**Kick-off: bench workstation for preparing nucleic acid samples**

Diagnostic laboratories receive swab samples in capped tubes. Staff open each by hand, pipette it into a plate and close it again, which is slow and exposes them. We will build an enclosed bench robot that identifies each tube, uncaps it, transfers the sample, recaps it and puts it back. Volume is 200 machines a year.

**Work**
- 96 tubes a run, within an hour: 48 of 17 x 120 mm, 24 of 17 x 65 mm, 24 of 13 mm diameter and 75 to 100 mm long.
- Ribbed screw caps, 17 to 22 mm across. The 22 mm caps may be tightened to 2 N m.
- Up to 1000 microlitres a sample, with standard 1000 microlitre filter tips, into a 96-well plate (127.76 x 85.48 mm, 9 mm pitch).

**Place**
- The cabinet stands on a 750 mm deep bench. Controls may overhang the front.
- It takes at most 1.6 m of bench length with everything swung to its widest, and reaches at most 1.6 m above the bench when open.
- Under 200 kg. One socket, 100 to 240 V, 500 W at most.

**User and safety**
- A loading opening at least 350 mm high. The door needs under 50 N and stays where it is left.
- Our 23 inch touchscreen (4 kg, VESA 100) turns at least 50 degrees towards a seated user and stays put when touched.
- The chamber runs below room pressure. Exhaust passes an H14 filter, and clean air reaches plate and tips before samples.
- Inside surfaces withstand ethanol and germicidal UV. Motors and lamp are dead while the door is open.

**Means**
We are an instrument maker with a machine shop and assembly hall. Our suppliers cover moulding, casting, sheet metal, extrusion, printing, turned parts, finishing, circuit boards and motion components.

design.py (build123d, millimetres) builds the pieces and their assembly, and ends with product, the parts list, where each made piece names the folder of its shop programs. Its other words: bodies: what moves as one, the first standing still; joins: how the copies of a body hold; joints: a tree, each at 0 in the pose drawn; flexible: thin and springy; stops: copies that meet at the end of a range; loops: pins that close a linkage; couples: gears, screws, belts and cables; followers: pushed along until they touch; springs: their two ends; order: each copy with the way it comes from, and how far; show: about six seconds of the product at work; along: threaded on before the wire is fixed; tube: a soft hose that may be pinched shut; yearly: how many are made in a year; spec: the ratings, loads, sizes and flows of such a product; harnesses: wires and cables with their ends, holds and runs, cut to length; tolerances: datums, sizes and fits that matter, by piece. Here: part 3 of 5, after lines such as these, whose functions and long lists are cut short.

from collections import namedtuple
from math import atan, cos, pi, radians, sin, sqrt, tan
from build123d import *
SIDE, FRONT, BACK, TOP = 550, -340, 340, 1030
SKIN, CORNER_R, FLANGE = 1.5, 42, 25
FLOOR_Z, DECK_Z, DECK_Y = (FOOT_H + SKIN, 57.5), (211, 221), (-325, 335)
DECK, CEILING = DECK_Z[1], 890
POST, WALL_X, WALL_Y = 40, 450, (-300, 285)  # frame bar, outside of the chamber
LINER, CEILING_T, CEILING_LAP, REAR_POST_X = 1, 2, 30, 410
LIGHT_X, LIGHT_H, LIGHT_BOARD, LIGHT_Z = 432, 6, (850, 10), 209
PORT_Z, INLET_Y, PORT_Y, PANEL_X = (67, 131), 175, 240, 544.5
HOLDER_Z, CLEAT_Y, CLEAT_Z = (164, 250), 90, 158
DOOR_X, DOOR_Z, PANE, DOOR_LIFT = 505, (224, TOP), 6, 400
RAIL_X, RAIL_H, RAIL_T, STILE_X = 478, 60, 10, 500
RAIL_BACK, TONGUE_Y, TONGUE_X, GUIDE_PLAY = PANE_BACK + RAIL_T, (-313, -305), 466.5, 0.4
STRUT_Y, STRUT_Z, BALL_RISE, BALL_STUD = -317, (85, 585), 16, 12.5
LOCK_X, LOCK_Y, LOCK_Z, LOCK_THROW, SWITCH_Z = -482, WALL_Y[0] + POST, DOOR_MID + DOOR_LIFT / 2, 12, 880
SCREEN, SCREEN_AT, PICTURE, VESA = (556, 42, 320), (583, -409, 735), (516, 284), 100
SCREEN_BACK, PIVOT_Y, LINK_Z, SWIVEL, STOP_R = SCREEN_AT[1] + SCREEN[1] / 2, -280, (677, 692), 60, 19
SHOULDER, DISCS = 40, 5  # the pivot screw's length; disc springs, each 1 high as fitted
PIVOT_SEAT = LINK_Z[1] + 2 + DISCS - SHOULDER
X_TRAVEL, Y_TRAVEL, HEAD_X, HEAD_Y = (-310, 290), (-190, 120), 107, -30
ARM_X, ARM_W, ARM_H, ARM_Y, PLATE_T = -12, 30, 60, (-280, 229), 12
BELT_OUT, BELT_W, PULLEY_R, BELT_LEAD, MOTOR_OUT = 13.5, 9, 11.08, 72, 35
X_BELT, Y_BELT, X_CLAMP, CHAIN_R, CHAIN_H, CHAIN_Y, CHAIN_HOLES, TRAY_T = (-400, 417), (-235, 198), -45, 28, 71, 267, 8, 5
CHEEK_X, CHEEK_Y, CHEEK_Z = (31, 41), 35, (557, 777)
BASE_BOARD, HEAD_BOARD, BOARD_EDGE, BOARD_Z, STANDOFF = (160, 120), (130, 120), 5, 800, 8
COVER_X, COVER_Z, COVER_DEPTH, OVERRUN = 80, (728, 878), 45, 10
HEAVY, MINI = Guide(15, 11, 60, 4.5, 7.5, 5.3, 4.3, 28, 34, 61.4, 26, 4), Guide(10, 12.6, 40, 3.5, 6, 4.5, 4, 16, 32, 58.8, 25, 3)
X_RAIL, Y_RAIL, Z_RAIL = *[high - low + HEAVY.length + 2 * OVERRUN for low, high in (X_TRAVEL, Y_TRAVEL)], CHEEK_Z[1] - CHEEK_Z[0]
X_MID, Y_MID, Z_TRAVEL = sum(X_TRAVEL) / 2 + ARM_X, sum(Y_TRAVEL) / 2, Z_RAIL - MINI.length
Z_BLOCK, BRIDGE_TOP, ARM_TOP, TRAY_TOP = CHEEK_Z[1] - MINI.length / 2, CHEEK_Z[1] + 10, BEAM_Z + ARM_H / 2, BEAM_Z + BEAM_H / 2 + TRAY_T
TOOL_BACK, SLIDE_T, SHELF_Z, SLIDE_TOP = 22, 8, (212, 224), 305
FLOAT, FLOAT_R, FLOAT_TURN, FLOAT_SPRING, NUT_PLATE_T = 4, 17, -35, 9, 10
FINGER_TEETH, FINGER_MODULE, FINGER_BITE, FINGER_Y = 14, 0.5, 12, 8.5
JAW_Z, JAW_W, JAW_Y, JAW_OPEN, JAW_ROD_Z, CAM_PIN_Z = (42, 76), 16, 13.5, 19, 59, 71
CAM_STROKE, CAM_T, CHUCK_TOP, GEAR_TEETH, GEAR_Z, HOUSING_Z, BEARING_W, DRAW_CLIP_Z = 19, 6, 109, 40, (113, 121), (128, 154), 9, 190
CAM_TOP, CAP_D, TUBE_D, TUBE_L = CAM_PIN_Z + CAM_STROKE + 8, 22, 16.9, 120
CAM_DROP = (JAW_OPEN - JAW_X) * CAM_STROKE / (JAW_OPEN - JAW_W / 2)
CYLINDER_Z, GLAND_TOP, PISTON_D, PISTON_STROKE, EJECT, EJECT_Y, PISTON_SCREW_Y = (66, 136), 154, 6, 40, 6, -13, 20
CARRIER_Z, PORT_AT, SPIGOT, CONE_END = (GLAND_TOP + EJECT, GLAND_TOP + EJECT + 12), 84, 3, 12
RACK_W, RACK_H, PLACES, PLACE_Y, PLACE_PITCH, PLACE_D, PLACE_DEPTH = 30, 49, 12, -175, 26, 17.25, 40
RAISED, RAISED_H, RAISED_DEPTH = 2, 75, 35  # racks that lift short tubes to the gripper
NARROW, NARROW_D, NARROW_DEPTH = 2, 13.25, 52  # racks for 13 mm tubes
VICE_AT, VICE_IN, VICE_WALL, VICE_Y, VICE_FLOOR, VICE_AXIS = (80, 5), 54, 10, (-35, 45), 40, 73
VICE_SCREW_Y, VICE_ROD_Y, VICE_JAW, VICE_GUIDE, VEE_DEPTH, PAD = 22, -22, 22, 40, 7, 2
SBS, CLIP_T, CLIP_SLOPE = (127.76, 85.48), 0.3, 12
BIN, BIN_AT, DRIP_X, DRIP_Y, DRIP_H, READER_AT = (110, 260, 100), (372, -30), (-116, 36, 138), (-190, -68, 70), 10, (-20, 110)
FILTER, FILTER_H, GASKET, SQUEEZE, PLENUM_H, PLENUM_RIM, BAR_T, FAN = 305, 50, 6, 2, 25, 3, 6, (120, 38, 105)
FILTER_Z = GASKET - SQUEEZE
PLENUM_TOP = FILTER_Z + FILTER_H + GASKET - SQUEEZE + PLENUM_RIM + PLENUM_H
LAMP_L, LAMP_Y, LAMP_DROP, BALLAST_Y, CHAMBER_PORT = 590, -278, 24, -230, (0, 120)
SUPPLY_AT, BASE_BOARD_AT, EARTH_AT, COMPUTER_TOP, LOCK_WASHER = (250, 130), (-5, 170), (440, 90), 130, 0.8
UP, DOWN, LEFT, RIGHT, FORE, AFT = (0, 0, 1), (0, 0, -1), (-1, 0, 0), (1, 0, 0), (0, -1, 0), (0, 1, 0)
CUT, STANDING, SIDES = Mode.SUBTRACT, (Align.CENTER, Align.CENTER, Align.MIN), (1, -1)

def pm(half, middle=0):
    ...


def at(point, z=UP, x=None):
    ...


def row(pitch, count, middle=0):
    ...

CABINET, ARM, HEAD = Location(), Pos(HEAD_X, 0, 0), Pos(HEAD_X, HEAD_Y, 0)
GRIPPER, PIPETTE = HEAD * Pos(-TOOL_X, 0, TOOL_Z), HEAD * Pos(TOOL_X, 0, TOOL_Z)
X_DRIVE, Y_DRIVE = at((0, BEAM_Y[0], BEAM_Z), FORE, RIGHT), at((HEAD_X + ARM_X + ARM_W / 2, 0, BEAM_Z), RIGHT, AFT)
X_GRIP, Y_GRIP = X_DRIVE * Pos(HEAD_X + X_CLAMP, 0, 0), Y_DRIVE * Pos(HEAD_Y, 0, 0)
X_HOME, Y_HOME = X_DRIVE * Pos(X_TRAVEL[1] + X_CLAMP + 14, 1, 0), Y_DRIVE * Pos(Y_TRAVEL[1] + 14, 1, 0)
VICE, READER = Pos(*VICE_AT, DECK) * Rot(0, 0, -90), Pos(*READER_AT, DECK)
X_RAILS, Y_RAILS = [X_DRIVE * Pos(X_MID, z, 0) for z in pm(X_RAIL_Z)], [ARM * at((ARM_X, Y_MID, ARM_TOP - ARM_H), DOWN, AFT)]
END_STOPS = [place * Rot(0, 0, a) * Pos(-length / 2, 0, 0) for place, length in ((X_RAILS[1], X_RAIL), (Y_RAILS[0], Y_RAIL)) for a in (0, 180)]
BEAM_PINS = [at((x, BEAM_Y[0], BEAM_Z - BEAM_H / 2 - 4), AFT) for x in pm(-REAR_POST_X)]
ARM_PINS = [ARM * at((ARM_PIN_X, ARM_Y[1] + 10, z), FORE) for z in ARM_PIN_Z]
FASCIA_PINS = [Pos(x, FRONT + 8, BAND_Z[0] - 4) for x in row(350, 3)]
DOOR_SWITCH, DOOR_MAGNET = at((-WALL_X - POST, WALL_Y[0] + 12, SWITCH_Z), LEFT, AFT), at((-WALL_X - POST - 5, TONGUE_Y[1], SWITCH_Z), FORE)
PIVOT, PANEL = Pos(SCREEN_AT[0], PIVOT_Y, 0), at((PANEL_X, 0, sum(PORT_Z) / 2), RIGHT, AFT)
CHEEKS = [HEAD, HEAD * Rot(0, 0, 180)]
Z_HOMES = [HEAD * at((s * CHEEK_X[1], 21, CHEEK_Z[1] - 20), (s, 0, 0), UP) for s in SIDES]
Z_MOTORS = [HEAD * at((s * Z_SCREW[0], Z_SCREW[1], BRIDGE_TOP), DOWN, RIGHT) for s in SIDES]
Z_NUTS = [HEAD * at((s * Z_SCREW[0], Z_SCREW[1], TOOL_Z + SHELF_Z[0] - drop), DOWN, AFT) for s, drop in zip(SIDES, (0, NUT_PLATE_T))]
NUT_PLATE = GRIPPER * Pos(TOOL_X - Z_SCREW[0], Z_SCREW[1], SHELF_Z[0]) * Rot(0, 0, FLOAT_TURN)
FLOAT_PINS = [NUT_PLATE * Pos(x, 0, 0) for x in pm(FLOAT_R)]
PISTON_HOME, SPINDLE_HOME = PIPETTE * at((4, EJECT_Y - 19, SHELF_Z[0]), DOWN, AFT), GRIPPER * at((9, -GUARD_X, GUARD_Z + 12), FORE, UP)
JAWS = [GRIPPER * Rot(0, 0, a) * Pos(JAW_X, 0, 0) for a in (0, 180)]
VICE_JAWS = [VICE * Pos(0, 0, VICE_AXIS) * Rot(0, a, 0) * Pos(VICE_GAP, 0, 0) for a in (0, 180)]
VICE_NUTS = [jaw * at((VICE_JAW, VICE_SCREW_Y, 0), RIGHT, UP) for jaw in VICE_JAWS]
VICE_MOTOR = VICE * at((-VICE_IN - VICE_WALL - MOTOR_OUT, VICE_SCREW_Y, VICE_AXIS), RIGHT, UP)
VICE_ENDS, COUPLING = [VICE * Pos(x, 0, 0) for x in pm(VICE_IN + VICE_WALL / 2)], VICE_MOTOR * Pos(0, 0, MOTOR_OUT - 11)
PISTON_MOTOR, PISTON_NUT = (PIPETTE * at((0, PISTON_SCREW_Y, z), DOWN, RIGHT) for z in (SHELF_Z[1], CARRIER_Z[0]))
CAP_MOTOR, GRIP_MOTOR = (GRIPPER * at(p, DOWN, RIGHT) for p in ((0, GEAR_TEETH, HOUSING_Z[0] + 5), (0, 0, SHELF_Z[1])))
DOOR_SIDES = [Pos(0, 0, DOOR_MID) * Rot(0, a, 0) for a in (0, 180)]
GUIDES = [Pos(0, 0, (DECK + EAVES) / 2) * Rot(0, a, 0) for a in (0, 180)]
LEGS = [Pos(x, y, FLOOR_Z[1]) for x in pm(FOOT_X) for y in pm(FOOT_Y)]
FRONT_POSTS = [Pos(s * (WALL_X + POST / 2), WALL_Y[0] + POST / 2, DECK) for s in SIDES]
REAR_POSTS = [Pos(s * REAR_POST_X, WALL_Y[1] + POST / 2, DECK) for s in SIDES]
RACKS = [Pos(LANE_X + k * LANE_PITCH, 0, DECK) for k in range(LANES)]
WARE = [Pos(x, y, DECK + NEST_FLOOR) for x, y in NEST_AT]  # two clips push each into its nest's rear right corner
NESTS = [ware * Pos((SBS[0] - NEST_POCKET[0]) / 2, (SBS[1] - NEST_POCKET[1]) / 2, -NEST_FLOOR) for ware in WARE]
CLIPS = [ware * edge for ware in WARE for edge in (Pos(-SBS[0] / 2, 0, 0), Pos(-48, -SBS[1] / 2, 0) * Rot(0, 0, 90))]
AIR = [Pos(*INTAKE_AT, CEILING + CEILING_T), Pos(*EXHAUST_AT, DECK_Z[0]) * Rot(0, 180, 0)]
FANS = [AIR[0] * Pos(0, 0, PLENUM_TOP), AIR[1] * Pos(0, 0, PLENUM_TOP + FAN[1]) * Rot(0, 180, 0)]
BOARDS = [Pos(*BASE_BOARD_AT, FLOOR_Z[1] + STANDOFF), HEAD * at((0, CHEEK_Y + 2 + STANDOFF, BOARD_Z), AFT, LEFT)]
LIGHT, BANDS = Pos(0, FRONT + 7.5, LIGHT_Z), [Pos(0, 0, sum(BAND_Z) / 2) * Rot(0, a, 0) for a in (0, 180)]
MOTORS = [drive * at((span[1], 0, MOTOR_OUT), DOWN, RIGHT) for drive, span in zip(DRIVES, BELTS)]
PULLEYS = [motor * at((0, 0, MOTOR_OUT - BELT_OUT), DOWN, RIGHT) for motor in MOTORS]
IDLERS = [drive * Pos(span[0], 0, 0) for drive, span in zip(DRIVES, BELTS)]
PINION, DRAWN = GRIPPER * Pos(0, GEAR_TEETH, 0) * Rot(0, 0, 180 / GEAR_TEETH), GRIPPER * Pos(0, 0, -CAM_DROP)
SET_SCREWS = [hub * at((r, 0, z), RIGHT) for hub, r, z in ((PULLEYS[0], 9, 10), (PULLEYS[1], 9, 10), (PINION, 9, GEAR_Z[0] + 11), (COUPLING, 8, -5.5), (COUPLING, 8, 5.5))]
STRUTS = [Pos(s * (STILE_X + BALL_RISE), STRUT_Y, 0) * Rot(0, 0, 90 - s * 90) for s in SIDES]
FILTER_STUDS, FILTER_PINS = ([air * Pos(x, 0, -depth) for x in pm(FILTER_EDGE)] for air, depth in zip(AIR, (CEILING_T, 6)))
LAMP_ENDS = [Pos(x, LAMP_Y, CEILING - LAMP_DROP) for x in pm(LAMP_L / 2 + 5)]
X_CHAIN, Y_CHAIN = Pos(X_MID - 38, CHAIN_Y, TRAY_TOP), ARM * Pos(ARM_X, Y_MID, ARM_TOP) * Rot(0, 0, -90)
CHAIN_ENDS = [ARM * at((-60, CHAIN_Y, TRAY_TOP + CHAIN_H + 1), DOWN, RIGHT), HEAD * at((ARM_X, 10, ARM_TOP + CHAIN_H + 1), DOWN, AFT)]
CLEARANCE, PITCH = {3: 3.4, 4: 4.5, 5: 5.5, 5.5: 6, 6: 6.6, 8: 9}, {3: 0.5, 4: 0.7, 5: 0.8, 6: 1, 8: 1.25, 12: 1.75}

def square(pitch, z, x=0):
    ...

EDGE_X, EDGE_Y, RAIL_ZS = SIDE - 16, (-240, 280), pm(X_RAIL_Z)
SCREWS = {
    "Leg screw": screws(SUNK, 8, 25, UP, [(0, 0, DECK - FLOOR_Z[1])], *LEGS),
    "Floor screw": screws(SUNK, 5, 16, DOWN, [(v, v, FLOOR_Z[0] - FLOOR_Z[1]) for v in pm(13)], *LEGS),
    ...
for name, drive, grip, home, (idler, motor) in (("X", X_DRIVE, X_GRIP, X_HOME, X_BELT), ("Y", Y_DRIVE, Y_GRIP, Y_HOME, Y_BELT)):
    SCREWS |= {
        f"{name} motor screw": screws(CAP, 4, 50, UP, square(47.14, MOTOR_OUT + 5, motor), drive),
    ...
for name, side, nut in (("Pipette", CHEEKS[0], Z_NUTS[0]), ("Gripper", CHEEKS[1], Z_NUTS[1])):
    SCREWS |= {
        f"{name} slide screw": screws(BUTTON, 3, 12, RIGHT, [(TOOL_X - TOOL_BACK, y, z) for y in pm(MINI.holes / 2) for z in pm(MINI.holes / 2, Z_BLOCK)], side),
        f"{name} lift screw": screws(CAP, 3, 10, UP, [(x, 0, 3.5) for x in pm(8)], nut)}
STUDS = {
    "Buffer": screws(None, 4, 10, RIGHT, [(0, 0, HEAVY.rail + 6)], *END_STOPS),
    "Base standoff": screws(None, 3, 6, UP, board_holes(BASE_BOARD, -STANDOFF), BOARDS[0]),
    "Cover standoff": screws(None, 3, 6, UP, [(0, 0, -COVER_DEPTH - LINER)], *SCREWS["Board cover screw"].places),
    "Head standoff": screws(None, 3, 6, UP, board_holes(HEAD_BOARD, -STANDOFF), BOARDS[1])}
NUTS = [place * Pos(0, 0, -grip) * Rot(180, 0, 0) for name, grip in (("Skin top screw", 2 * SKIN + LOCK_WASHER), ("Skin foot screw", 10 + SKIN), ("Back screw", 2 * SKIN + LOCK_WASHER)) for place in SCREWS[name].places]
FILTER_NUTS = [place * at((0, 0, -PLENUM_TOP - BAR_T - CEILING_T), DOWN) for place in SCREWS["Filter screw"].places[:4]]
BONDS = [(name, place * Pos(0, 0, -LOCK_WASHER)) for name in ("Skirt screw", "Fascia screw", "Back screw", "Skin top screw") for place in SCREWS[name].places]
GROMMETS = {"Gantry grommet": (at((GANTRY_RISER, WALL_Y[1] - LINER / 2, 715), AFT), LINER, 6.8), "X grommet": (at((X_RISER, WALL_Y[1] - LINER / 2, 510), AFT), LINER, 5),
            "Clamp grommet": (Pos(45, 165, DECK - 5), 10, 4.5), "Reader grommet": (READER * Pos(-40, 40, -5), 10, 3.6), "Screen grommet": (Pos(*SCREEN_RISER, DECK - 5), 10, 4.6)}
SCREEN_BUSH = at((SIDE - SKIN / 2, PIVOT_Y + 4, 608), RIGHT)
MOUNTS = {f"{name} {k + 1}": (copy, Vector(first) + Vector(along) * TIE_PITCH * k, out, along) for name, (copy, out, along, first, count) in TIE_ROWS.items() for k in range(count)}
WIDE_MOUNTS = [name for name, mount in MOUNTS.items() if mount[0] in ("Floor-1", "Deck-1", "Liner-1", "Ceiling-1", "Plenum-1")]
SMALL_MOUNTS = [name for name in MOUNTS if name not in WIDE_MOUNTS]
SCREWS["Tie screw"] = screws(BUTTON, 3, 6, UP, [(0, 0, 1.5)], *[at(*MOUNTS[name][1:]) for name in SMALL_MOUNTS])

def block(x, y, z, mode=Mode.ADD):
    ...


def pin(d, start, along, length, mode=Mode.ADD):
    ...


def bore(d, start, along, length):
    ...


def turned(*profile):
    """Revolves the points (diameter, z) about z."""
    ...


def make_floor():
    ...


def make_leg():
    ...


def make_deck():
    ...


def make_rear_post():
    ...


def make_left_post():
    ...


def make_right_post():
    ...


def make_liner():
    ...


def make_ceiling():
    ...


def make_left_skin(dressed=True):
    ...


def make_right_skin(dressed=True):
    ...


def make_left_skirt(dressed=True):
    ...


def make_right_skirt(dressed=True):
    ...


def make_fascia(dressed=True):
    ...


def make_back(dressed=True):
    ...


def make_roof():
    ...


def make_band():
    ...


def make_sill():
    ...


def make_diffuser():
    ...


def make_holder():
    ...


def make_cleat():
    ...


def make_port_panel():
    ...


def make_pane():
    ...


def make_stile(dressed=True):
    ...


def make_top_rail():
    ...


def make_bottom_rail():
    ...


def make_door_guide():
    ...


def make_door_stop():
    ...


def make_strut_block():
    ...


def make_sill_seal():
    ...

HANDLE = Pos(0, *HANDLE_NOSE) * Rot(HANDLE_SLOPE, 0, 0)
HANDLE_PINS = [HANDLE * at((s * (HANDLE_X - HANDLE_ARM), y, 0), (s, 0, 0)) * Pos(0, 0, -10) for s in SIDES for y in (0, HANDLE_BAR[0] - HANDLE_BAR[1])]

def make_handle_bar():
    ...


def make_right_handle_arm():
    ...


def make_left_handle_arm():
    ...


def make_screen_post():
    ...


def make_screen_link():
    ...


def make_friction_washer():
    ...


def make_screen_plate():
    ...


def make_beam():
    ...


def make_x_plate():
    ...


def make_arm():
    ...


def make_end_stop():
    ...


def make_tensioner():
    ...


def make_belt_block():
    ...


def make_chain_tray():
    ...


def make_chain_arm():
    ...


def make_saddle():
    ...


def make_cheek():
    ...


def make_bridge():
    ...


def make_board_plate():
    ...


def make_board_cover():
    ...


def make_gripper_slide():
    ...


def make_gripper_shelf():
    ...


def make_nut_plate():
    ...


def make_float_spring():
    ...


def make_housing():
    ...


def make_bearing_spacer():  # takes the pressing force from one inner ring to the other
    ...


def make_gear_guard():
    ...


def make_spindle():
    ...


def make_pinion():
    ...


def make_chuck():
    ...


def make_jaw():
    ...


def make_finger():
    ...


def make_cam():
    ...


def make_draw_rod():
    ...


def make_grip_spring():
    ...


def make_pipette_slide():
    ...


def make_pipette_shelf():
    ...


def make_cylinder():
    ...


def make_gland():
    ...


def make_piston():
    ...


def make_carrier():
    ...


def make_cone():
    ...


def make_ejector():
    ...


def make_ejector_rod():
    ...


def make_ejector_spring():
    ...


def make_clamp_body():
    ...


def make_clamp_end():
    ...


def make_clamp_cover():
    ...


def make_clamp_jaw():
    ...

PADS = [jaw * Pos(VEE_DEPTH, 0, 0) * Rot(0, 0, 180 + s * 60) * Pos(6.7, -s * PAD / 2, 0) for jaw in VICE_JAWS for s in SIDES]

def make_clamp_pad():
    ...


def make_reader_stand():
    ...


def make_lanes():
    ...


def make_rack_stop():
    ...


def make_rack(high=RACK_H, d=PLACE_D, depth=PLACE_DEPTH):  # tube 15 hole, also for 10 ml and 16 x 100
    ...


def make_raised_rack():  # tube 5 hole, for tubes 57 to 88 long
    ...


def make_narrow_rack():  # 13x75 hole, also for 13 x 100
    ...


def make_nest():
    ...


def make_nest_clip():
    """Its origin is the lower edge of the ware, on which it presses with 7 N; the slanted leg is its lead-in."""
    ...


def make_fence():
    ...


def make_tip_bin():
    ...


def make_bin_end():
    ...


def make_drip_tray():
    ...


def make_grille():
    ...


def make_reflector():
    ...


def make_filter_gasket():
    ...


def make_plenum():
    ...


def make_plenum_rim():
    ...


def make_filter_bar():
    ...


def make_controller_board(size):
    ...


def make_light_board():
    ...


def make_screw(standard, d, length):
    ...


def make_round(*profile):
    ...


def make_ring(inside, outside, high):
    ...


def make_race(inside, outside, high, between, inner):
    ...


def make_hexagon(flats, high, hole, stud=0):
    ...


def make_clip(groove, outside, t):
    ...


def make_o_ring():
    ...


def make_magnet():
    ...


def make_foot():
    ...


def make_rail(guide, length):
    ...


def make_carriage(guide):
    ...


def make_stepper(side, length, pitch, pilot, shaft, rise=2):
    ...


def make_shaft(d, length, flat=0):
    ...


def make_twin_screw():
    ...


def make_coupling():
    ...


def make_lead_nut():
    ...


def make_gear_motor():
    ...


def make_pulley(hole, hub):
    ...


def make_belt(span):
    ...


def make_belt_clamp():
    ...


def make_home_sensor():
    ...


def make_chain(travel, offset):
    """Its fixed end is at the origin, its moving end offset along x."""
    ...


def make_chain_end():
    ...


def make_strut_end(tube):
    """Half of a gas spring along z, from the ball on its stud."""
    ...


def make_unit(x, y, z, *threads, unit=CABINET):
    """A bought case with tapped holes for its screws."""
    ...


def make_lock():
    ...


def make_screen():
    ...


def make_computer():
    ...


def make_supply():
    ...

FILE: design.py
def make_inlet():
    with BuildPart() as inlet:
        block(pm(15.5), pm(25.75), (0, 3))
        block(pm(13.65), pm(23.65), (-24, 0))
        for x in pm(14):
            block(pm(0.6, x), pm(4), (-8, -SKIN - 0.1))
        block(pm(12), pm(8, -13.5), (-13, 3), CUT)
        for x, y in ((-7, -15), (7, -15), (0, -11)):
            block(pm(1, x), pm(2, y), (-13, 0))
        block(pm(12), pm(3.5), (2, 3), CUT)  # fuse drawer
        block(pm(9), pm(6, 14), (3, 5))  # rocker
        for y in row(12, 3):  # tabs L, N, earth
            block(pm(0.4), pm(2.4, y), (-32, -24))
    return inlet.part


def make_filter():
    with BuildPart() as pack:
        Box(FILTER, FILTER, FILTER_H, align=STANDING)
        for z in (0, FILTER_H):
            block(pm(FILTER / 2 - 16), pm(FILTER / 2 - 16), pm(4, z), CUT)
    return pack.part


def make_fan_frame():
    with BuildPart() as frame:
        with BuildSketch():
            RectangleRounded(FAN[0], FAN[0], 6)
            Circle(57.8, mode=CUT)
            with GridLocations(FAN[2], FAN[2], 2, 2):
                Circle(2.15, mode=CUT)
        extrude(amount=FAN[1])
        with BuildSketch():
            Circle(27)
            Rectangle(FAN[0], 5)
            Rectangle(5, FAN[0])
        extrude(amount=4.5)
    return frame.part


def make_fan_rotor():
    with BuildPart() as rotor:
        pin(54, (0, 0, 4.8), UP, 32)
        with Locations(*[Rot(0, 0, 72 * k) * Pos(38, 0, 21) * Rot(50, 0, 0) for k in range(5)]):
            Box(32, 36, 1.5)
    return rotor.part


def make_lamp_holder():
    with BuildPart() as holder:  # G13: the pins come up the slot, and a quarter turn puts them between the sprung contacts
        add(make_unit(pm(5), pm(15), (-16, LAMP_DROP - LINER), "Lamp screw", unit=LAMP_ENDS[1]))
        bore(15.05, (-5, 0, 0), RIGHT, 10)
        block(pm(5), pm(1.5), (-16, 0), CUT)
    return holder.part


def make_labware(high, well, depth):
    with BuildPart() as ware:  # SBS plate, wells 96
        with BuildSketch():
            RectangleRounded(*SBS, 3.2)
        extrude(amount=2.41)
        block(pm(62), pm(41), (0, high))
        with Locations((0, 0, high)), GridLocations(9, 9, 12, 8):
            Hole(well / 2, depth)
    return ware.part


def make_tube():
    return make_round((0, 0), (3, 0), (TUBE_D, 22), (TUBE_D, TUBE_L - 11), (CAP_D, TUBE_L - 11), (CAP_D, TUBE_L), (0, TUBE_L))


def make_tip():
    return make_round((7.4, 9), (8.8, 9), (8.8, -2), (7.7, -2), (7.4, -30), (1.6, -92), (0.8, -92), (6.4, -30), (6.49, -4))


def make_dowel(d, length):
    return make_round((0, 0), (0.8 * d, 0), (d, 0.1 * d), (d, length - 0.1 * d), (0.8 * d, length), (0, length))


def make_stud(d, length, body, high):
    return make_round((0, -length), (d, -length), (d, 0), (body, 0), (body, high), (0, high))


def make_shoulder_screw(d, length, shoulder, high, head, thick):
    return make_round((0, -length), (d, -length), (d, 0), (shoulder, 0), (shoulder, high), (head, high), (head, high + thick), (0, high + thick))


def make_clinch_nut(d, shank, body):
    return make_round((d, -0.9), (shank, -0.9), (shank, 0), (body, 0), (body, 2), (d, 2))


def make_snap_bush():
    grip = -SKIN / 2 - 0.1
    with BuildPart() as bush:
        turned((16, SKIN / 2 + 2), (24, SKIN / 2 + 2), (24, SKIN / 2), (19.9, SKIN / 2), (19.9, grip), (20.9, grip), (19, -6), (17.5, -6), (17.5, 0), (16, SKIN / 2))
        with Locations((0, 0, -3)), PolarLocations(0, 3):
            Box(30, 3, 6.5, mode=CUT)
    return bush.part


def make_grommet(wall, hole):
    half = [(hole, wall / 2 + 2), (24, wall / 2 + 2), (24, wall / 2), (20, wall / 2)]
    return make_round(*half, *[(d, -z) for d, z in half[::-1]])


def make_tie_mount():
    with BuildPart() as mount:
        Box(25, 25, 1, align=STANDING)
        block(pm(4), pm(2.5), (1, 4.5))
        block(pm(2.2), pm(3), (1, 3), CUT)
    return mount.part


def make_tie_saddle():
    with BuildPart() as saddle:
        Box(9, 14, 4, align=STANDING)
        block(pm(5), pm(3.5), (1.5, 4), CUT)
        block(pm(2.2), pm(7), (1.5, 3), CUT)
        Hole(1.6)
    return saddle.part


def make_lamp():
    with BuildPart() as lamp:
        Cylinder(13, LAMP_L - 0.2)
        with GridLocations(12.7, 0, 2, 1):
            Cylinder(2.35 / 2, LAMP_L + 14)
    return lamp.part


def fitted(name):
    standard, d, length, places = SCREWS[name]
    return placed(make_screw(standard, d, length), places)


def sealed(name):
    place, wall, hole = GROMMETS[name]
    return place * make_grommet(wall, hole)


def placed(piece, places):
    return [place * piece for place in places]


if __name__ == "__main__":
    assembly = Compound(children=[
        # Frame
        CABINET * make_floor(),  # Floor-1
        *placed(make_leg(), LEGS),  # Leg
        *placed(make_foot(), [leg * Pos(0, 0, -FLOOR_Z[1]) for leg in LEGS]),  # Foot
        *placed(make_hexagon(18, 10.8, 12), [leg * Pos(0, 0, FLOOR_Z[0] - FLOOR_Z[1] - 10.8) for leg in LEGS]),  # Foot nut
        CABINET * make_deck(),  # Deck-1
        *placed(make_rear_post(), REAR_POSTS),  # Rear post
        FRONT_POSTS[0] * make_right_post(),  # Right post-1
        FRONT_POSTS[1] * make_left_post(),  # Left post-1
        CABINET * make_liner(),  # Liner-1
        CABINET * make_ceiling(),  # Ceiling-1
        SCREEN_BUSH * make_snap_bush(),  # Snap bush-1
        sealed("Gantry grommet"),  # Gantry grommet-1
        sealed("X grommet"),  # X grommet-1
        sealed("Clamp grommet"),  # Clamp grommet-1
        sealed("Reader grommet"),  # Reader grommet-1
        sealed("Screen grommet"),  # Screen grommet-1
        *placed(make_tie_mount(), [at(*MOUNTS[name][1:]) for name in WIDE_MOUNTS]),  # Tie mount
        *placed(make_tie_saddle(), [at(*MOUNTS[name][1:]) for name in SMALL_MOUNTS]),  # Small tie mount
        # Skins
        CABINET * make_right_skin(),  # Right skin-1
        CABINET * make_left_skin(),  # Left skin-1
        CABINET * make_right_skirt(),  # Right skirt-1
        CABINET * make_left_skirt(),  # Left skirt-1
        *placed(make_clinch_nut(4, 5.4, 7.9), NUTS),  # Clinch nut
        CABINET * make_fascia(),  # Fascia-1
        *placed(make_dowel(4, 10), FASCIA_PINS),  # Fascia pin
        CABINET * make_back(),  # Back-1
        CABINET * make_roof(),  # Roof-1
        *placed(make_band(), BANDS),  # Band
        CABINET * make_sill(),  # Sill-1
        Pos(0, FRONT + 7.25, DECK - LIGHT_H) * make_diffuser(),  # Diffuser-1
        LIGHT * make_light_board(),  # Light board-1
        CABINET * make_holder(),  # Holder-1
        *placed(make_cleat(), [Pos(SIDE, y, CLEAT_Z) for y in pm(CLEAT_Y)]),  # Cleat
        # Electrics in the base
        CABINET * make_port_panel(),  # Port panel-1
        PANEL * Pos(INLET_Y, 0, 0) * make_inlet(),  # Mains inlet-1
        CABINET * make_computer(),  # Computer-1
        CABINET * make_supply(),  # Power supply-1
        *placed(make_ring(4.3, 8, LOCK_WASHER), [Pos(*EARTH_AT, FLOOR_Z[1])] + [place for _, place in BONDS]),  # Earth lock washer
        BOARDS[0] * make_controller_board(BASE_BOARD),  # Base board-1
        *placed(make_hexagon(5.5, STANDOFF, 3, 6), STUDS["Base standoff"].places),  # Base standoff
        # Door
        CABINET * make_pane(),  # Pane-1
        *placed(make_stile(), DOOR_SIDES),  # Stile
        CABINET * make_top_rail(),  # Top rail-1
        CABINET * make_bottom_rail(),  # Bottom rail-1
        HANDLE * make_handle_bar(),  # Handle bar-1
        CABINET * make_right_handle_arm(),  # Right handle arm-1
        CABINET * make_left_handle_arm(),  # Left handle arm-1
        *placed(make_dowel(5, 16), HANDLE_PINS),  # Handle pin
        *placed(make_ring(4.3, 6, PANE), [place * Pos(0, 0, -RAIL_T - PANE) for place in SCREWS["Handle screw"].places]),  # Pane sleeve
        DOOR_MAGNET * make_magnet(),  # Door magnet-1
        DOOR_SWITCH * make_home_sensor(),  # Door switch-1
        CABINET * make_sill_seal(),  # Sill seal-1
        CABINET * make_unit(pm(WALL_X - 3), (RAIL_BACK + 0.2, WALL_Y[0]), pm(3, TOP - 40)),  # Header brush-1
        *placed(make_door_guide(), GUIDES),  # Door guide
        *placed(make_door_stop(), [Pos(s * (WALL_X - LINER - 2.5), 0, DOOR_Z[0] + RAIL_H + DOOR_LIFT) for s in SIDES]),  # Door stop
        *placed(make_strut_block(), [Pos(s * (STILE_X - 10), STRUT_Y, FLOOR_Z[1]) for s in SIDES]),  # Strut block
        *placed(make_strut_end(True), [strut * Pos(0, 0, STRUT_Z[1]) for strut in STRUTS]),  # Gas spring tube
        *placed(make_strut_end(False), [strut * Pos(0, 0, STRUT_Z[0]) for strut in STRUTS]),  # Gas spring rod
        CABINET * make_lock(),  # Door lock-1
        at((LOCK_X, LOCK_Y, LOCK_Z), AFT) * make_round((0, -55), (4, -55), (8, -51), (8, 25), (0, 25)),  # Lock bolt-1
        # Screen
        PIVOT * make_screen_post(),  # Screen post-1
        PIVOT * Pos(STOP_R, 0, LINK_Z[0] - 16) * make_dowel(8, 24),  # Stop pin-1
        PIVOT * Pos(0, 0, LINK_Z[0] - 2) * make_friction_washer(),  # Friction washer-1
        PIVOT * make_screen_link(),  # Screen link-1
        PIVOT * Pos(0, 0, LINK_Z[1]) * make_ring(10.5, 20, 2),  # Pivot washer-1
        PIVOT * Pos(0, 0, LINK_Z[1] + 2) * make_ring(10.2, 20, DISCS),  # Disc spring-1
        PIVOT * Pos(0, 0, PIVOT_SEAT) * make_shoulder_screw(8, 13, 10, SHOULDER, 16, 7),  # Pivot screw-1
        CABINET * make_screen_plate(),  # Screen plate-1
        CABINET * make_screen(),  # Touchscreen-1
        Pos(SCREEN_AT) * Pos(0, 1.5 - SCREEN[1] / 2, 3) * make_unit(pm(PICTURE[0] / 2), pm(0.5), pm(PICTURE[1] / 2)),  # Touchscreen panel-1
        # Gantry
        X_DRIVE * make_beam(),  # Beam-1
        *placed(make_dowel(8, 30), BEAM_PINS),  # Beam pin
        *placed(make_rail(HEAVY, X_RAIL), X_RAILS),  # X rail
        *placed(make_carriage(HEAVY), [X_DRIVE * Pos(HEAD_X + ARM_X, z, 0) for z in RAIL_ZS]),  # X carriage
        *placed(make_end_stop(), END_STOPS),  # End stop
        *placed(make_stud(4, 10, 10, OVERRUN), STUDS["Buffer"].places),  # Buffer
        *placed(make_stepper(56.4, 56, 47.14, 38.1, 8, 1.6), MOTORS),  # Axis motor
        *placed(make_shaft(8, 24, 7), MOTORS),  # Axis motor shaft
        *placed(make_ring(4.5, 8, MOTOR_OUT), [motor * Pos(point) for motor in MOTORS for point in square(47.14, 0)]),  # Motor spacer
        *placed(make_pulley(8, 8), PULLEYS),  # Pulley
        *placed(make_tensioner(), IDLERS),  # Tensioner
        *placed(make_ring(5.1, 10, 15), [idler * Pos(0, 0, 6) for idler in IDLERS]),  # Idler hub
        *placed(make_pulley(10.1, 0), [idler * Pos(0, 0, BELT_OUT) for idler in IDLERS]),  # Idler wheel
        X_DRIVE * make_belt(X_BELT),  # X belt-1
        Y_DRIVE * make_belt(Y_BELT),  # Y belt-1
        *placed(make_belt_block(), [X_GRIP, Y_GRIP]),  # Belt block
        *placed(make_belt_clamp(), [X_GRIP, Y_GRIP]),  # Belt clamp
        *placed(make_home_sensor(), [X_HOME, Y_HOME, *Z_HOMES, PISTON_HOME, SPINDLE_HOME]),  # Home sensor
        CABINET * make_chain_tray(),  # Chain tray-1
        X_CHAIN * make_chain(X_TRAVEL[1] - X_TRAVEL[0], HEAD_X - X_MID - 32),  # X chain-1
        ARM * make_x_plate(),  # X plate-1
        ARM * make_chain_arm(),  # Chain arm-1
        ARM * make_arm(),  # Arm-1
        *placed(make_dowel(5, 20), ARM_PINS),  # Arm pin
        Y_RAILS[0] * make_rail(HEAVY, Y_RAIL),  # Y rail-1
        HEAD * at((ARM_X, 0, ARM_TOP - ARM_H), DOWN, AFT) * make_carriage(HEAVY),  # Y carriage-1
        Y_CHAIN * make_chain(Y_TRAVEL[1] - Y_TRAVEL[0], Y_MID - HEAD_Y - 20),  # Y chain-1
        *placed(make_chain_end(), CHAIN_ENDS),  # Chain end
        # Head
        HEAD * make_saddle(),  # Saddle-1
        *placed(make_cheek(), CHEEKS),  # Cheek
        HEAD * make_bridge(),  # Bridge-1
        HEAD * make_board_plate(),  # Board plate-1
        BOARDS[1] * make_controller_board(HEAD_BOARD),  # Head board-1
        *placed(make_hexagon(5.5, STANDOFF, 3, 6), STUDS["Head standoff"].places),  # Head standoff
        *placed(make_hexagon(5.5, 2.4, 3), [place * Pos(0, 0, -4.4) for place in STUDS["Head standoff"].places]),  # Standoff nut
        *placed(make_hexagon(5.5, COVER_DEPTH, 3, 6), STUDS["Cover standoff"].places),  # Cover standoff
        BOARDS[1] * make_board_cover(),  # Board cover-1
        *placed(make_rail(MINI, Z_RAIL), [side * at((CHEEK_X[1], 0, sum(CHEEK_Z) / 2), RIGHT, UP) for side in CHEEKS]),  # Z rail
        *placed(make_carriage(MINI), [side * at((CHEEK_X[1], 0, Z_BLOCK), RIGHT, UP) for side in CHEEKS]),  # Z carriage
        *placed(make_stepper(42.3, 76, 31, 22, 8), Z_MOTORS),  # Z motor
        *placed(make_shaft(8, 300), Z_MOTORS),  # Z lead screw
        *placed(make_lead_nut(), Z_NUTS),  # Z nut
        # Cap gripper
        GRIPPER * make_gripper_slide(),  # Gripper slide-1
        GRIPPER * make_gripper_shelf(),  # Gripper shelf-1
        NUT_PLATE * make_nut_plate(),  # Nut plate-1
        *placed(make_float_spring(), FLOAT_PINS),  # Float spring
        *placed(make_shoulder_screw(5, 9.5, 6, SHELF_Z[1] - SHELF_Z[0] + FLOAT, 10, 4.5), FLOAT_PINS),  # Float screw
        GRIPPER * make_housing(),  # Spindle housing-1
        GRIPPER * Pos(0, 0, HOUSING_Z[0]) * make_race(15, 32, BEARING_W, 20.3, True),  # Lower inner ring-1
        GRIPPER * Pos(0, 0, HOUSING_Z[0]) * make_race(15, 32, BEARING_W, 20.3, False),  # Lower outer ring-1
        GRIPPER * Pos(0, 0, HOUSING_Z[1] - BEARING_W) * make_race(15, 32, BEARING_W, 20.3, True),  # Upper inner ring-1
        GRIPPER * Pos(0, 0, HOUSING_Z[1] - BEARING_W) * make_race(15, 32, BEARING_W, 20.3, False),  # Upper outer ring-1
        GRIPPER * Pos(0, 0, HOUSING_Z[0] + BEARING_W) * make_bearing_spacer(),  # Bearing spacer-1
        GRIPPER * make_gear_guard(),  # Gear guard-1
        GRIPPER * make_spindle(),  # Spindle-1
        GRIPPER * Pos(0, 0, HOUSING_Z[1]) * make_clip(14.3, 19, 1),  # Circlip-1
        CAP_MOTOR * make_gear_motor(),  # Cap motor-1
        PINION * at((0, 0, HOUSING_Z[0] + 5), DOWN, RIGHT) * make_shaft(8, 20, 7),  # Cap motor shaft-1
        PINION * make_pinion(),  # Pinion-1
        *placed(make_round((0, 0), (4, 0), (4, -5.5), (3, -6), (0, -6)), SET_SCREWS),  # Set screw
        GRIPPER * make_chuck(),  # Chuck-1
        *placed(make_jaw(), JAWS),  # Jaw
        *placed(make_finger(), [jaw * Pos(0, y, 0) for jaw in JAWS for y in pm(FINGER_Y)]),  # Finger
        *placed(make_dowel(6, 72), [jaw * at((-36 - (JAW_OPEN + JAW_W / 2) / 2, FINGER_Y, JAW_ROD_Z), RIGHT) for jaw in JAWS]),  # Jaw rod
        *placed(make_dowel(4, 24), [jaw * at((0, -12, CAM_PIN_Z), AFT) for jaw in JAWS]),  # Cam pin
        DRAWN * make_cam(),  # Cam-1
        DRAWN * make_draw_rod(),  # Draw rod-1
        DRAWN * Pos(0, 0, DRAW_CLIP_Z) * make_clip(6, 12, 0.7),  # Draw clip-1
        DRAWN * Pos(0, 0, DRAW_CLIP_Z + 4.5) * make_ring(3, 8, 3.5),  # Thrust bearing-1
        GRIPPER * Pos(0, 0, HOUSING_Z[1] + 4) * make_grip_spring(),  # Grip spring-1
        GRIP_MOTOR * make_stepper(42.3, 34, 31, 22, 6, 22),  # Grip motor-1
        GRIP_MOTOR * make_shaft(6, SHELF_Z[1] - DRAW_CLIP_Z - 8 + CAM_DROP),  # Grip plunger-1
        # Pipette
        PIPETTE * make_pipette_slide(),  # Pipette slide-1
        PIPETTE * make_pipette_shelf(),  # Pipette shelf-1
        PIPETTE * make_cylinder(),  # Cylinder-1
        PIPETTE * Pos(0, 0, CYLINDER_Z[1] - SPIGOT - 1.3) * make_o_ring(),  # O-ring-1
        PIPETTE * make_gland(),  # Gland-1
        PIPETTE * make_piston(),  # Piston-1
        PIPETTE * make_carrier(),  # Carrier-1
        PISTON_MOTOR * make_stepper(42.3, 34, 31, 22, 8),  # Piston motor-1
        PISTON_MOTOR * make_shaft(8, 80),  # Piston lead screw-1
        PISTON_NUT * make_lead_nut(),  # Piston nut-1
        PIPETTE * make_cone(),  # Tip cone-1
        PIPETTE * make_ejector(),  # Ejector-1
        PIPETTE * Pos(0, EJECT_Y, 0) * make_ejector_rod(),  # Ejector rod-1
        PIPETTE * Pos(0, EJECT_Y, CYLINDER_Z[1]) * make_ejector_spring(),  # Ejector spring-1
        PIPETTE * Pos(0, EJECT_Y, CARRIER_Z[0] - 3) * make_clip(4, 9, 0.7),  # Ejector clip-1
        PIPETTE * at((0, 16, PORT_AT), AFT) * make_stud(5, 5, 12, 22),  # Pressure sensor-1
        Pos(*CHAMBER_PORT, CEILING + CEILING_T) * make_stud(5, 5, 24, 22),  # Chamber sensor-1
        Pos(*CHAMBER_PORT, CEILING - 2.5) * make_hexagon(8, 2.5, 5),  # Sensor nut-1
        # Deck
        VICE * make_clamp_body(),  # Clamp body-1
        *placed(make_clamp_end(), VICE_ENDS),  # Clamp end
        VICE * make_clamp_cover(),  # Clamp cover-1
        *placed(make_clamp_jaw(), VICE_JAWS),  # Clamp jaw
        *placed(make_clamp_pad(), PADS),  # Clamp pad
        *placed(make_ring(8.04, 10, 10), [jaw * at((x, VICE_ROD_Y, 0), RIGHT) for jaw in VICE_JAWS for x in (1, VICE_GUIDE - 11)]),  # Clamp bush
        VICE * at((-VICE_IN - VICE_WALL, VICE_ROD_Y, VICE_AXIS), RIGHT) * make_dowel(8, 2 * (VICE_IN + VICE_WALL)),  # Clamp rod-1
        VICE_MOTOR * make_stepper(42.3, 60, 31, 22, 5),  # Clamp motor-1
        VICE_MOTOR * make_shaft(5, 24, 4.5),  # Clamp motor shaft-1
        *placed(make_ring(3.2, 6, MOTOR_OUT), [VICE_MOTOR * Pos(point) for point in square(31, 0)]),  # Clamp spacer
        COUPLING * make_coupling(),  # Coupling-1
        *placed(make_round((5.03, -4), (7, -4), (7, 0), (11, 0), (11, 1), (5.03, 1)), [VICE * at((-s * VICE_IN, VICE_SCREW_Y, VICE_AXIS), (s, 0, 0)) for s in SIDES]),  # Screw bush
        VICE * at((0, VICE_SCREW_Y, VICE_AXIS), RIGHT, UP) * make_twin_screw(),  # Clamp lead screw-1
        VICE_NUTS[0] * make_lead_nut(),  # Right clamp nut-1
        VICE_NUTS[1] * make_lead_nut(),  # Left clamp nut-1
        READER * make_reader_stand(),  # Reader stand-1
        READER * make_unit(pm(20), (-28, 0), pm(12, 85), "Reader screw", unit=READER),  # Barcode reader-1
        CABINET * make_lanes(),  # Lane plate-1
        CABINET * make_rack_stop(),  # Rack stop-1
        *placed(make_magnet(), SCREWS["Keeper"].places),  # Magnet
        *placed(make_rack(), RACKS[:-RAISED - NARROW]),  # Rack
        *placed(make_raised_rack(), RACKS[-RAISED - NARROW:-NARROW]),  # Raised rack
        *placed(make_narrow_rack(), RACKS[-NARROW:]),  # Narrow rack
        *placed(make_nest(), NESTS),  # Nest
        *placed(make_nest_clip(), CLIPS),  # Nest clip
        CABINET * make_fence(),  # Fence-1
        Pos(*BIN_AT, DECK) * make_tip_bin(),  # Tip bin-1
        *placed(make_bin_end(), [Pos(BIN_AT[0], y, DECK) for y in pm((BIN[1] - LINER) / 2, BIN_AT[1])]),  # Bin end
        CABINET * make_drip_tray(),  # Drip tray-1

        # Ware
        RACKS[0] * Pos(0, PLACE_Y, RACK_H - PLACE_DEPTH) * make_tube(),  # Sample tube-1
        PIPETTE * Pos(0, 0, CONE_END) * make_tip(),  # Tip-1
        WARE[0] * make_labware(44, 7.9, 40),  # Deep-well plate-1
        WARE[1] * make_labware(98, 7.9, 94),  # Tip rack-1
        # Air and light
        *placed(make_filter_gasket(), [air * Pos(0, 0, z) for z in (0, FILTER_Z + FILTER_H) for air in AIR]),  # Filter gasket
        *placed(make_round((0, 0), (5, 0), (5, 20), (0, 20)), FILTER_STUDS),  # Filter stud
        *placed(make_dowel(5, 20), FILTER_PINS),  # Filter pin
        *placed(make_clinch_nut(5, 6.4, 8.7), FILTER_NUTS),  # Filter nut
        CABINET * make_grille(),  # Grille-1
        *placed(make_filter(), [air * Pos(0, 0, FILTER_Z) for air in AIR]),  # HEPA filter
        *placed(make_plenum(), AIR),  # Plenum
        *placed(make_plenum_rim(), [air * Pos(0, 0, PLENUM_TOP - PLENUM_H - PLENUM_RIM) for air in AIR]),  # Plenum rim
        *placed(make_filter_bar(), [air * Pos(x, 0, PLENUM_TOP) for air in AIR for x in pm(110)]),  # Filter bar
        *placed(make_fan_frame(), FANS),  # Fan frame
        *placed(make_fan_rotor(), FANS),  # Fan rotor
        *placed(make_lamp_holder(), LAMP_ENDS),  # Lamp holder
        CABINET * make_reflector(),  # Reflector-1
        at((0, LAMP_Y, CEILING - LAMP_DROP), RIGHT, AFT) * make_lamp(),  # UV lamp-1
        CABINET * make_unit(pm(70), pm(18, BALLAST_Y), (CEILING + CEILING_T, CEILING + 28), "Ballast screw"),  # Ballast-1
        # Screws
        *fitted("Leg screw"),  # Leg screw
        *fitted("Floor screw"),  # Floor screw
        *fitted("Post screw"),  # Post screw
        *fitted("Roof screw"),  # Roof screw
        *fitted("Skin top screw"),  # Skin top screw
        *fitted("Skin foot screw"),  # Skin foot screw
        *fitted("Back screw"),  # Back screw
        *fitted("Back foot screw"),  # Back foot screw
        *fitted("Skirt screw"),  # Skirt screw
        *fitted("Fascia screw"),  # Fascia screw
        *fitted("Sill screw"),  # Sill screw
        *fitted("Holder screw"),  # Holder screw
        *fitted("Cleat screw"),  # Cleat screw
        *fitted("Liner screw"),  # Liner screw
        *fitted("Jamb screw"),  # Jamb screw
        *fitted("Beam screw"),  # Beam screw
        *fitted("Ceiling rear screw"),  # Ceiling rear screw
        *fitted("Ceiling right screw"),  # Ceiling right screw
        *fitted("Ceiling left screw"),  # Ceiling left screw
        *fitted("Filter screw"),  # Filter screw
        *fitted("Fan screw"),  # Fan screw
        *fitted("Lamp screw"),  # Lamp screw
        *fitted("Ballast screw"),  # Ballast screw
        *fitted("Guide screw"),  # Guide screw
        *fitted("Stile screw"),  # Stile screw
        *fitted("Handle screw"),  # Handle screw
        *fitted("Door switch screw"),  # Door switch screw
        *fitted("Lock screw"),  # Lock screw
        *fitted("Right stop screw"),  # Right stop screw
        *fitted("Left stop screw"),  # Left stop screw
        *fitted("Strut block screw"),  # Strut block screw
        *fitted("Screen post screw"),  # Screen post screw
        *fitted("Link screw"),  # Link screw
        *fitted("Screen screw"),  # Screen screw
        *fitted("Supply screw"),  # Supply screw
        *fitted("Computer screw"),  # Computer screw
        *fitted("Panel screw"),  # Panel screw
        *fitted("Earth screw"),  # Earth screw
        *fitted("Base board screw"),  # Base board screw
        *fitted("Head board screw"),  # Head board screw
        *fitted("Board cover screw"),  # Board cover screw
        *fitted("Lane screw"),  # Lane screw
        *fitted("Rack stop screw"),  # Rack stop screw
        *fitted("Keeper"),  # Keeper
        *fitted("Nest screw"),  # Nest screw
        *fitted("Clip screw"),  # Clip screw
        *fitted("Fence screw"),  # Fence screw
        *fitted("Tray screw"),  # Tray screw
        *fitted("Clamp screw"),  # Clamp screw
        *fitted("Clamp end screw"),  # Clamp end screw
        *fitted("Clamp cover screw"),  # Clamp cover screw
        *fitted("Clamp motor screw"),  # Clamp motor screw
        *fitted("Right jaw screw"),  # Right jaw screw
        *fitted("Left jaw screw"),  # Left jaw screw
        *fitted("Reader foot screw"),  # Reader foot screw
        *fitted("Reader screw"),  # Reader screw
        *fitted("X rail screw"),  # X rail screw
        *fitted("Y rail screw"),  # Y rail screw
        *fitted("End stop screw"),  # End stop screw
        *fitted("Z rail screw"),  # Z rail screw
        *fitted("X carriage screw"),  # X carriage screw
        *fitted("Arm screw"),  # Arm screw
        *fitted("Chain tray screw"),  # Chain tray screw
        *fitted("X chain screw"),  # X chain screw
        *fitted("Y chain screw"),  # Y chain screw
        *fitted("X link screw"),  # X link screw
        *fitted("Y link screw"),  # Y link screw
        *fitted("Chain arm screw"),  # Chain arm screw
        *fitted("Y carriage screw"),  # Y carriage screw
        *fitted("Saddle screw"),  # Saddle screw
        *fitted("Bridge screw"),  # Bridge screw
        *fitted("Board plate screw"),  # Board plate screw
        *fitted("Z motor screw"),  # Z motor screw
        *fitted("Z sensor screw"),  # Z sensor screw
        *fitted("Housing screw"),  # Housing screw
        *fitted("Gripper shelf screw"),  # Gripper shelf screw
        *fitted("Cap motor screw"),  # Cap motor screw
        *fitted("Grip motor screw"),  # Grip motor screw
        *fitted("Guard screw"),  # Guard screw
        *fitted("Spindle sensor screw"),  # Spindle sensor screw
        *fitted("Piston sensor screw"),  # Piston sensor screw
        *fitted("Chuck screw"),  # Chuck screw
        *fitted("Cylinder screw"),  # Cylinder screw
        *fitted("Pipette shelf screw"),  # Pipette shelf screw
        *fitted("Piston motor screw"),  # Piston motor screw
        *fitted("Carrier screw"),  # Carrier screw
        *fitted("Gland screw"),  # Gland screw
        *fitted("X motor screw"),  # X motor screw
        *fitted("X tensioner screw"),  # X tensioner screw
        *fitted("X idler screw"),  # X idler screw
        *fitted("X belt screw"),  # X belt screw
        *fitted("X belt block screw"),  # X belt block screw
        *fitted("X sensor screw"),  # X sensor screw
        *fitted("Y motor screw"),  # Y motor screw
        *fitted("Y tensioner screw"),  # Y tensioner screw
        *fitted("Y idler screw"),  # Y idler screw
        *fitted("Y belt screw"),  # Y belt screw
        *fitted("Y belt block screw"),  # Y belt block screw
        *fitted("Y sensor screw"),  # Y sensor screw
        *fitted("Pipette slide screw"),  # Pipette slide screw
        *fitted("Pipette lift screw"),  # Pipette lift screw
        *fitted("Gripper slide screw"),  # Gripper slide screw
        *fitted("Gripper lift screw"),  # Gripper lift screw
        *fitted("Tie screw"),  # Tie screw
    ])


# What the product is made of
ALU, SHEET_ALU, STEEL, INOX, BAR_INOX, POM = "aluminium 6061-T6", "aluminium 5052-H32", "steel DC01", "stainless steel 304", "stainless steel 303", "acetal (POM)"
WHITE, GREY = "#f4f4f2 paint", "#8e9092 paint"
MADE = {
    (ALU, "aluminium"): ("Leg", "Deck", "Rear post", "Right post", "Left post", "Top rail", "Bottom rail", "Strut block", "Screen post", "Screen link", "Screen plate",
                         "Beam", "X plate", "Arm", "Tensioner", "Belt block", "Saddle", "Cheek", "Bridge", "Gripper slide", "Gripper shelf", "Spindle housing",
                         "Pipette slide", "Pipette shelf", "Cylinder", "Carrier", "Ejector", "Clamp body", "Clamp end", "Clamp jaw", "Lane plate", "Rack stop", "Nest", "Filter bar",
                         "End stop", "Nut plate", "Gear guard"),
    ("aluminium 6063-T6", "aluminium"): ("Stile",),
    (SHEET_ALU, "aluminium"): ("Floor", "Chain tray", "Fence", "Plenum", "Plenum rim", "Grille", "Reflector", "Board cover"),
    (ALU, "polished aluminium"): ("Handle bar", "Right handle arm", "Left handle arm"),
    (ALU, GREY): ("Sill", "Holder", "Cleat"),
    (SHEET_ALU, GREY): ("Band",),
    (STEEL, WHITE): ("Right skin", "Left skin", "Right skirt", "Left skirt", "Fascia", "Back", "Roof"),
    (INOX, "stainless steel"): ("Liner", "Ceiling", "Port panel", "Door stop", "Chain arm", "Board plate", "Reader stand", "Clamp cover", "Tip bin", "Bin end"),
    ("stainless spring steel 301", "spring stainless steel"): ("Nest clip",),
    ("stainless steel 420", "stainless steel"): ("Cam",),
    ("stainless steel 17-4PH", "stainless steel"): ("Finger",),
    (BAR_INOX, "stainless steel"): ("Spindle", "Bearing spacer", "Jaw", "Draw rod", "Piston", "Tip cone", "Ejector rod"),
    (INOX, "spring stainless steel"): ("Grip spring", "Float spring", "Ejector spring"),
    ("brass C360", "brass"): ("Pinion", "Chuck"),
    (POM, "white plastic"): ("Friction washer", "Gland", "Rack", "Raised rack", "Narrow rack", "Drip tray"),
    ("UHMW-PE", "black plastic"): ("Door guide",),
    ("PC", "#222224 plastic"): ("Pane",),
    ("PC", "#20dcdc plastic"): ("Diffuser",),
    ("foam", "black rubber"): ("Sill seal", "Filter gasket"),
    ("rubber PU", "black rubber"): ("Clamp pad",),
    ("FR4", "green plastic"): ("Base board", "Head board", "Light board")}


def male(d, start, end, pitch=None):
    return [{"male": True, "d": d, "pitch": pitch or PITCH[d], "from": start, "to": end}]


def female(d, points, way, depth, pitch=None):
    return [{"male": False, "d": d, "pitch": pitch or PITCH[d], "from": p, "to": tuple(Vector(p) + Vector(way) * depth)} for p in points]


def takes(name, grip, unit=CABINET, count=4):
    """The tapped holes of a bought case, behind the sheet that its screws pass."""
    _, d, length, places = SCREWS[name]
    mouths = [Plane(unit.inverse() * place).offset(-grip) for place in places[-count:]]
    return female(d, [tuple(mouth.origin) for mouth in mouths], -mouths[0].z_dir, length + 1 - grip)


def bought(name, material, finish, grams, threads=(), **more):
    return {"bought": name, "material": material, "finish": finish, "grams": grams, "threads": threads, **more}


def stepper(body, shaft, name, grams, pitch=31, threads=()):
    holes = female(3, square(pitch, 0), DOWN, 5) if pitch else ()
    return {body: bought(name, "laminated steel", "black paint", grams[0], holes), shaft: bought(name, INOX, "steel", grams[1], threads)}


def lead_nut(name, pitch=2):
    return bought(name, "brass", "brass", 14, female(8, [(0, 0, 3.5)], DOWN, 15, pitch))


def rail(name, guide, length):
    kind = "15, standard" if guide == HEAVY else "miniature 15, long"
    sold = f"profile rail and carriage {kind}, {length:.0f} long"
    return {f"{name} rail": bought(sold, "bearing steel", "ground steel", round(length * guide.rail / 10)),
            f"{name} carriage": bought(sold, "bearing steel", "ground steel", 180 if guide == HEAVY else 92, female(guide.thread, square(guide.holes, guide.height), DOWN, guide.thread + 1.5))}


GAS_SPRING, FAN_NAME = "gas spring 8/28, stroke 410, length 905, 62 N set by its valve, ball sockets, with a friction sleeve of 15 N", "axial fan 120 x 120 x 38, 24 V, 24 W, 370 m3/h, 280 Pa, with PWM input and tacho"
LOCK, DISPLAY, IDLER = "electric bolt lock 24 V 6 W, sprung shut, long bolt 8, with a monitoring contact", "touchscreen 23 inch, USB-C 20 V 30 W, VESA 100", "idler pulley HTD 3M, 24 teeth, on two ball bearings, bore 5"
GEAR_MOTOR = "planetary gear motor 36 mm, 24 V, 60 rpm, 3 N m, with encoder and suppressor"
STANDARD = {
    "Foot nut": "ISO4032 M12", "Clinch nut": "CLINCH M4", "Filter nut": "CLINCH M5", "Filter stud": "STUD M5x20", "Standoff nut": "ISO4032 M3", "Sensor nut": "ISO4035 M5",
    "Handle pin": "ISO2338 5x16", "Filter pin": "ISO2338 5x20", "Arm pin": "ISO2338 5x20", "Beam pin": "ISO2338 8x30", "Fascia pin": "ISO2338 4x10",
    "Pivot washer": "ISO7089 M10", "Set screw": "ISO4026 M4x6", "Draw clip": "DIN6799 6", "Ejector clip": "DIN6799 4", "O-ring": "ORING 5.5x2", "Magnet": "MAGNET 6x3", "Door magnet": "MAGNET 6x3",
    **{f"{level} {ring} ring": "BEARING 6002" for level in ("Lower", "Upper") for ring in ("inner", "outer")},
    **{name: f"{s.standard} {'M' * (s.standard != 'TAPPING')}{s.d}x{s.length}" for name, s in SCREWS.items()}}
UNITS = {
    "Foot": bought("levelling foot 44, M12 x 70", INOX, "steel", 160, male(12, (0, 0, 21), (0, 0, 85))),
    "Snap bush": bought("nylon snap bush, hole 20, bore 16, sheet to 1.6", "PA6", "black plastic", 1),
    "Tie mount": bought("self-adhesive cable tie mount 25 x 25", "PA6", "white plastic", 1),
    "Small tie mount": bought("screw-down cable tie saddle 9 x 14, M3, UV-stabilised", "PA6", "black plastic", 0.5),
    **{name: bought(f"split sealing grommet, hole 20, wall {wall}, cable {hole}", "rubber EPDM", "black rubber", 2 + wall // 3, flexible=True) for name, (_, wall, hole) in GROMMETS.items()},
    "Mains inlet": bought("power entry module C14 with fuse T6.3 A and two-pole switch, prewired, snap-in", "PA6", "black plastic", 25),
    "Earth lock washer": bought("serrated lock washer DIN 6798 A, M4", "spring steel", "zinc steel", 0.2),
    "Computer": bought("fanless box computer 24 V 25 W, with RS-485, network, USB and USB-C power delivery", ALU, "aluminium", 700, takes("Computer screw", 6)),
    "Power supply": bought("switching power supply, 100 to 240 V in, 24 V 350 W out, in a metal case", ALU, "aluminium", 760, takes("Supply screw", 6)),
    **{f"{name} standoff": bought(f"hexagon standoff M3 x {high}, male and female", "brass", "nickel", high / 5, male(3, (0, 0, 0), (0, 0, -6)) + female(3, [(0, 0, high)], DOWN, 6))
       for name, high in (("Base", STANDOFF), ("Head", STANDOFF), ("Cover", COVER_DEPTH))},
    "Gas spring tube": bought(GAS_SPRING, "mild steel S235", "black paint", 430, male(6, (-BALL_RISE, 0, 0), (-BALL_RISE - BALL_STUD, 0, 0))),
    "Gas spring rod": bought(GAS_SPRING, "steel C45", "chrome", 190, male(6, (-BALL_RISE, 0, 0), (-BALL_RISE - BALL_STUD, 0, 0))),
    "Header brush": bought("self-adhesive strip brush in an aluminium holder, 24 high", ALU, "black plastic", 60),
    "Door lock": bought(LOCK, "zinc", "black paint", 280, takes("Lock screw", POST)),
    "Lock bolt": bought(LOCK, INOX, "steel", 18),
    "Door switch": bought("flat magnetic reed switch 8 x 8 x 24, normally open, 24 V 0.5 A", "PBT-GF30", "black plastic", 4),
    "Disc spring": bought("disc springs DIN 2093 B, 20 x 10.2 x 0.8, five in series, 660 N as fitted", "spring steel", "blackened steel", 7),
    "Pivot screw": bought("shoulder screw 10 x 40, M8, ISO 7379, 12.9", "alloy steel 42CrMo4", "blackened steel", 39, male(8, (0, 0, 0), (0, 0, -13))),
    "Float screw": bought("shoulder screw 6 x 16, M5, ISO 7379, 12.9", "alloy steel 42CrMo4", "blackened steel", 7, male(5, (0, 0, 0), (0, 0, -9.5))),
    **{name: bought(f"hardened dowel pin {d} m6 x 24, steel, ISO 8734", "hardened steel, 60 HRC", "ground steel", grams) for name, d, grams in (("Stop pin", 8, 9.5), ("Cam pin", 4, 2.4))},
    **{name: bought(f"hardened and ground shaft {size}", "stainless steel 420, 54 HRC", "ground steel", grams) for name, size, grams in (("Jaw rod", "6 h6 x 72", 16), ("Clamp rod", "8 h6 x 128", 50))},
    "Clamp bush": bought("wrapped composite bush 8 x 10 x 10", "mild steel strip with sintered bronze and PTFE lining", "steel", 2),
    "Thrust bearing": bought("miniature thrust ball bearing F3-8M, 3 x 8 x 3.5", "bearing steel", "ground steel", 1),
    "Pane sleeve": bought("aluminium spacer 6 x 4.3 x 6", ALU, "aluminium", 0.2),
    "Touchscreen": bought(DISPLAY, "ABS", "#1c1c1e plastic", 3400, takes("Screen screw", 5)),
    "Touchscreen panel": bought(DISPLAY, "glass", "#dfe3f2 plastic", 600),
    **rail("X", HEAVY, X_RAIL), **rail("Y", HEAVY, Y_RAIL), **rail("Z", MINI, Z_RAIL),
    "Buffer": bought("polyurethane buffer 10 x 10, 90 Shore A, stud M4 x 10", "rubber PU", "black rubber", 3, male(4, (0, 0, 0), (0, 0, -10))),
    **stepper("Axis motor", "Axis motor shaft", "stepper motor NEMA 23 x 56, 1.2 N m, 2 A", (680, 14), 0),
    "Motor spacer": bought("aluminium spacer 8 x 4.5 x 35", ALU, "aluminium", 3),
    "Pulley": bought("timing pulley HTD 3M, 24 teeth, 9 mm belt, bore 8, short hub", ALU, "aluminium", 16, female(4, [(9, 0, 10)], LEFT, 5)),
    "Idler hub": bought(IDLER, "bearing steel", "steel", 6),
    "Idler wheel": bought(IDLER, ALU, "aluminium", 11),
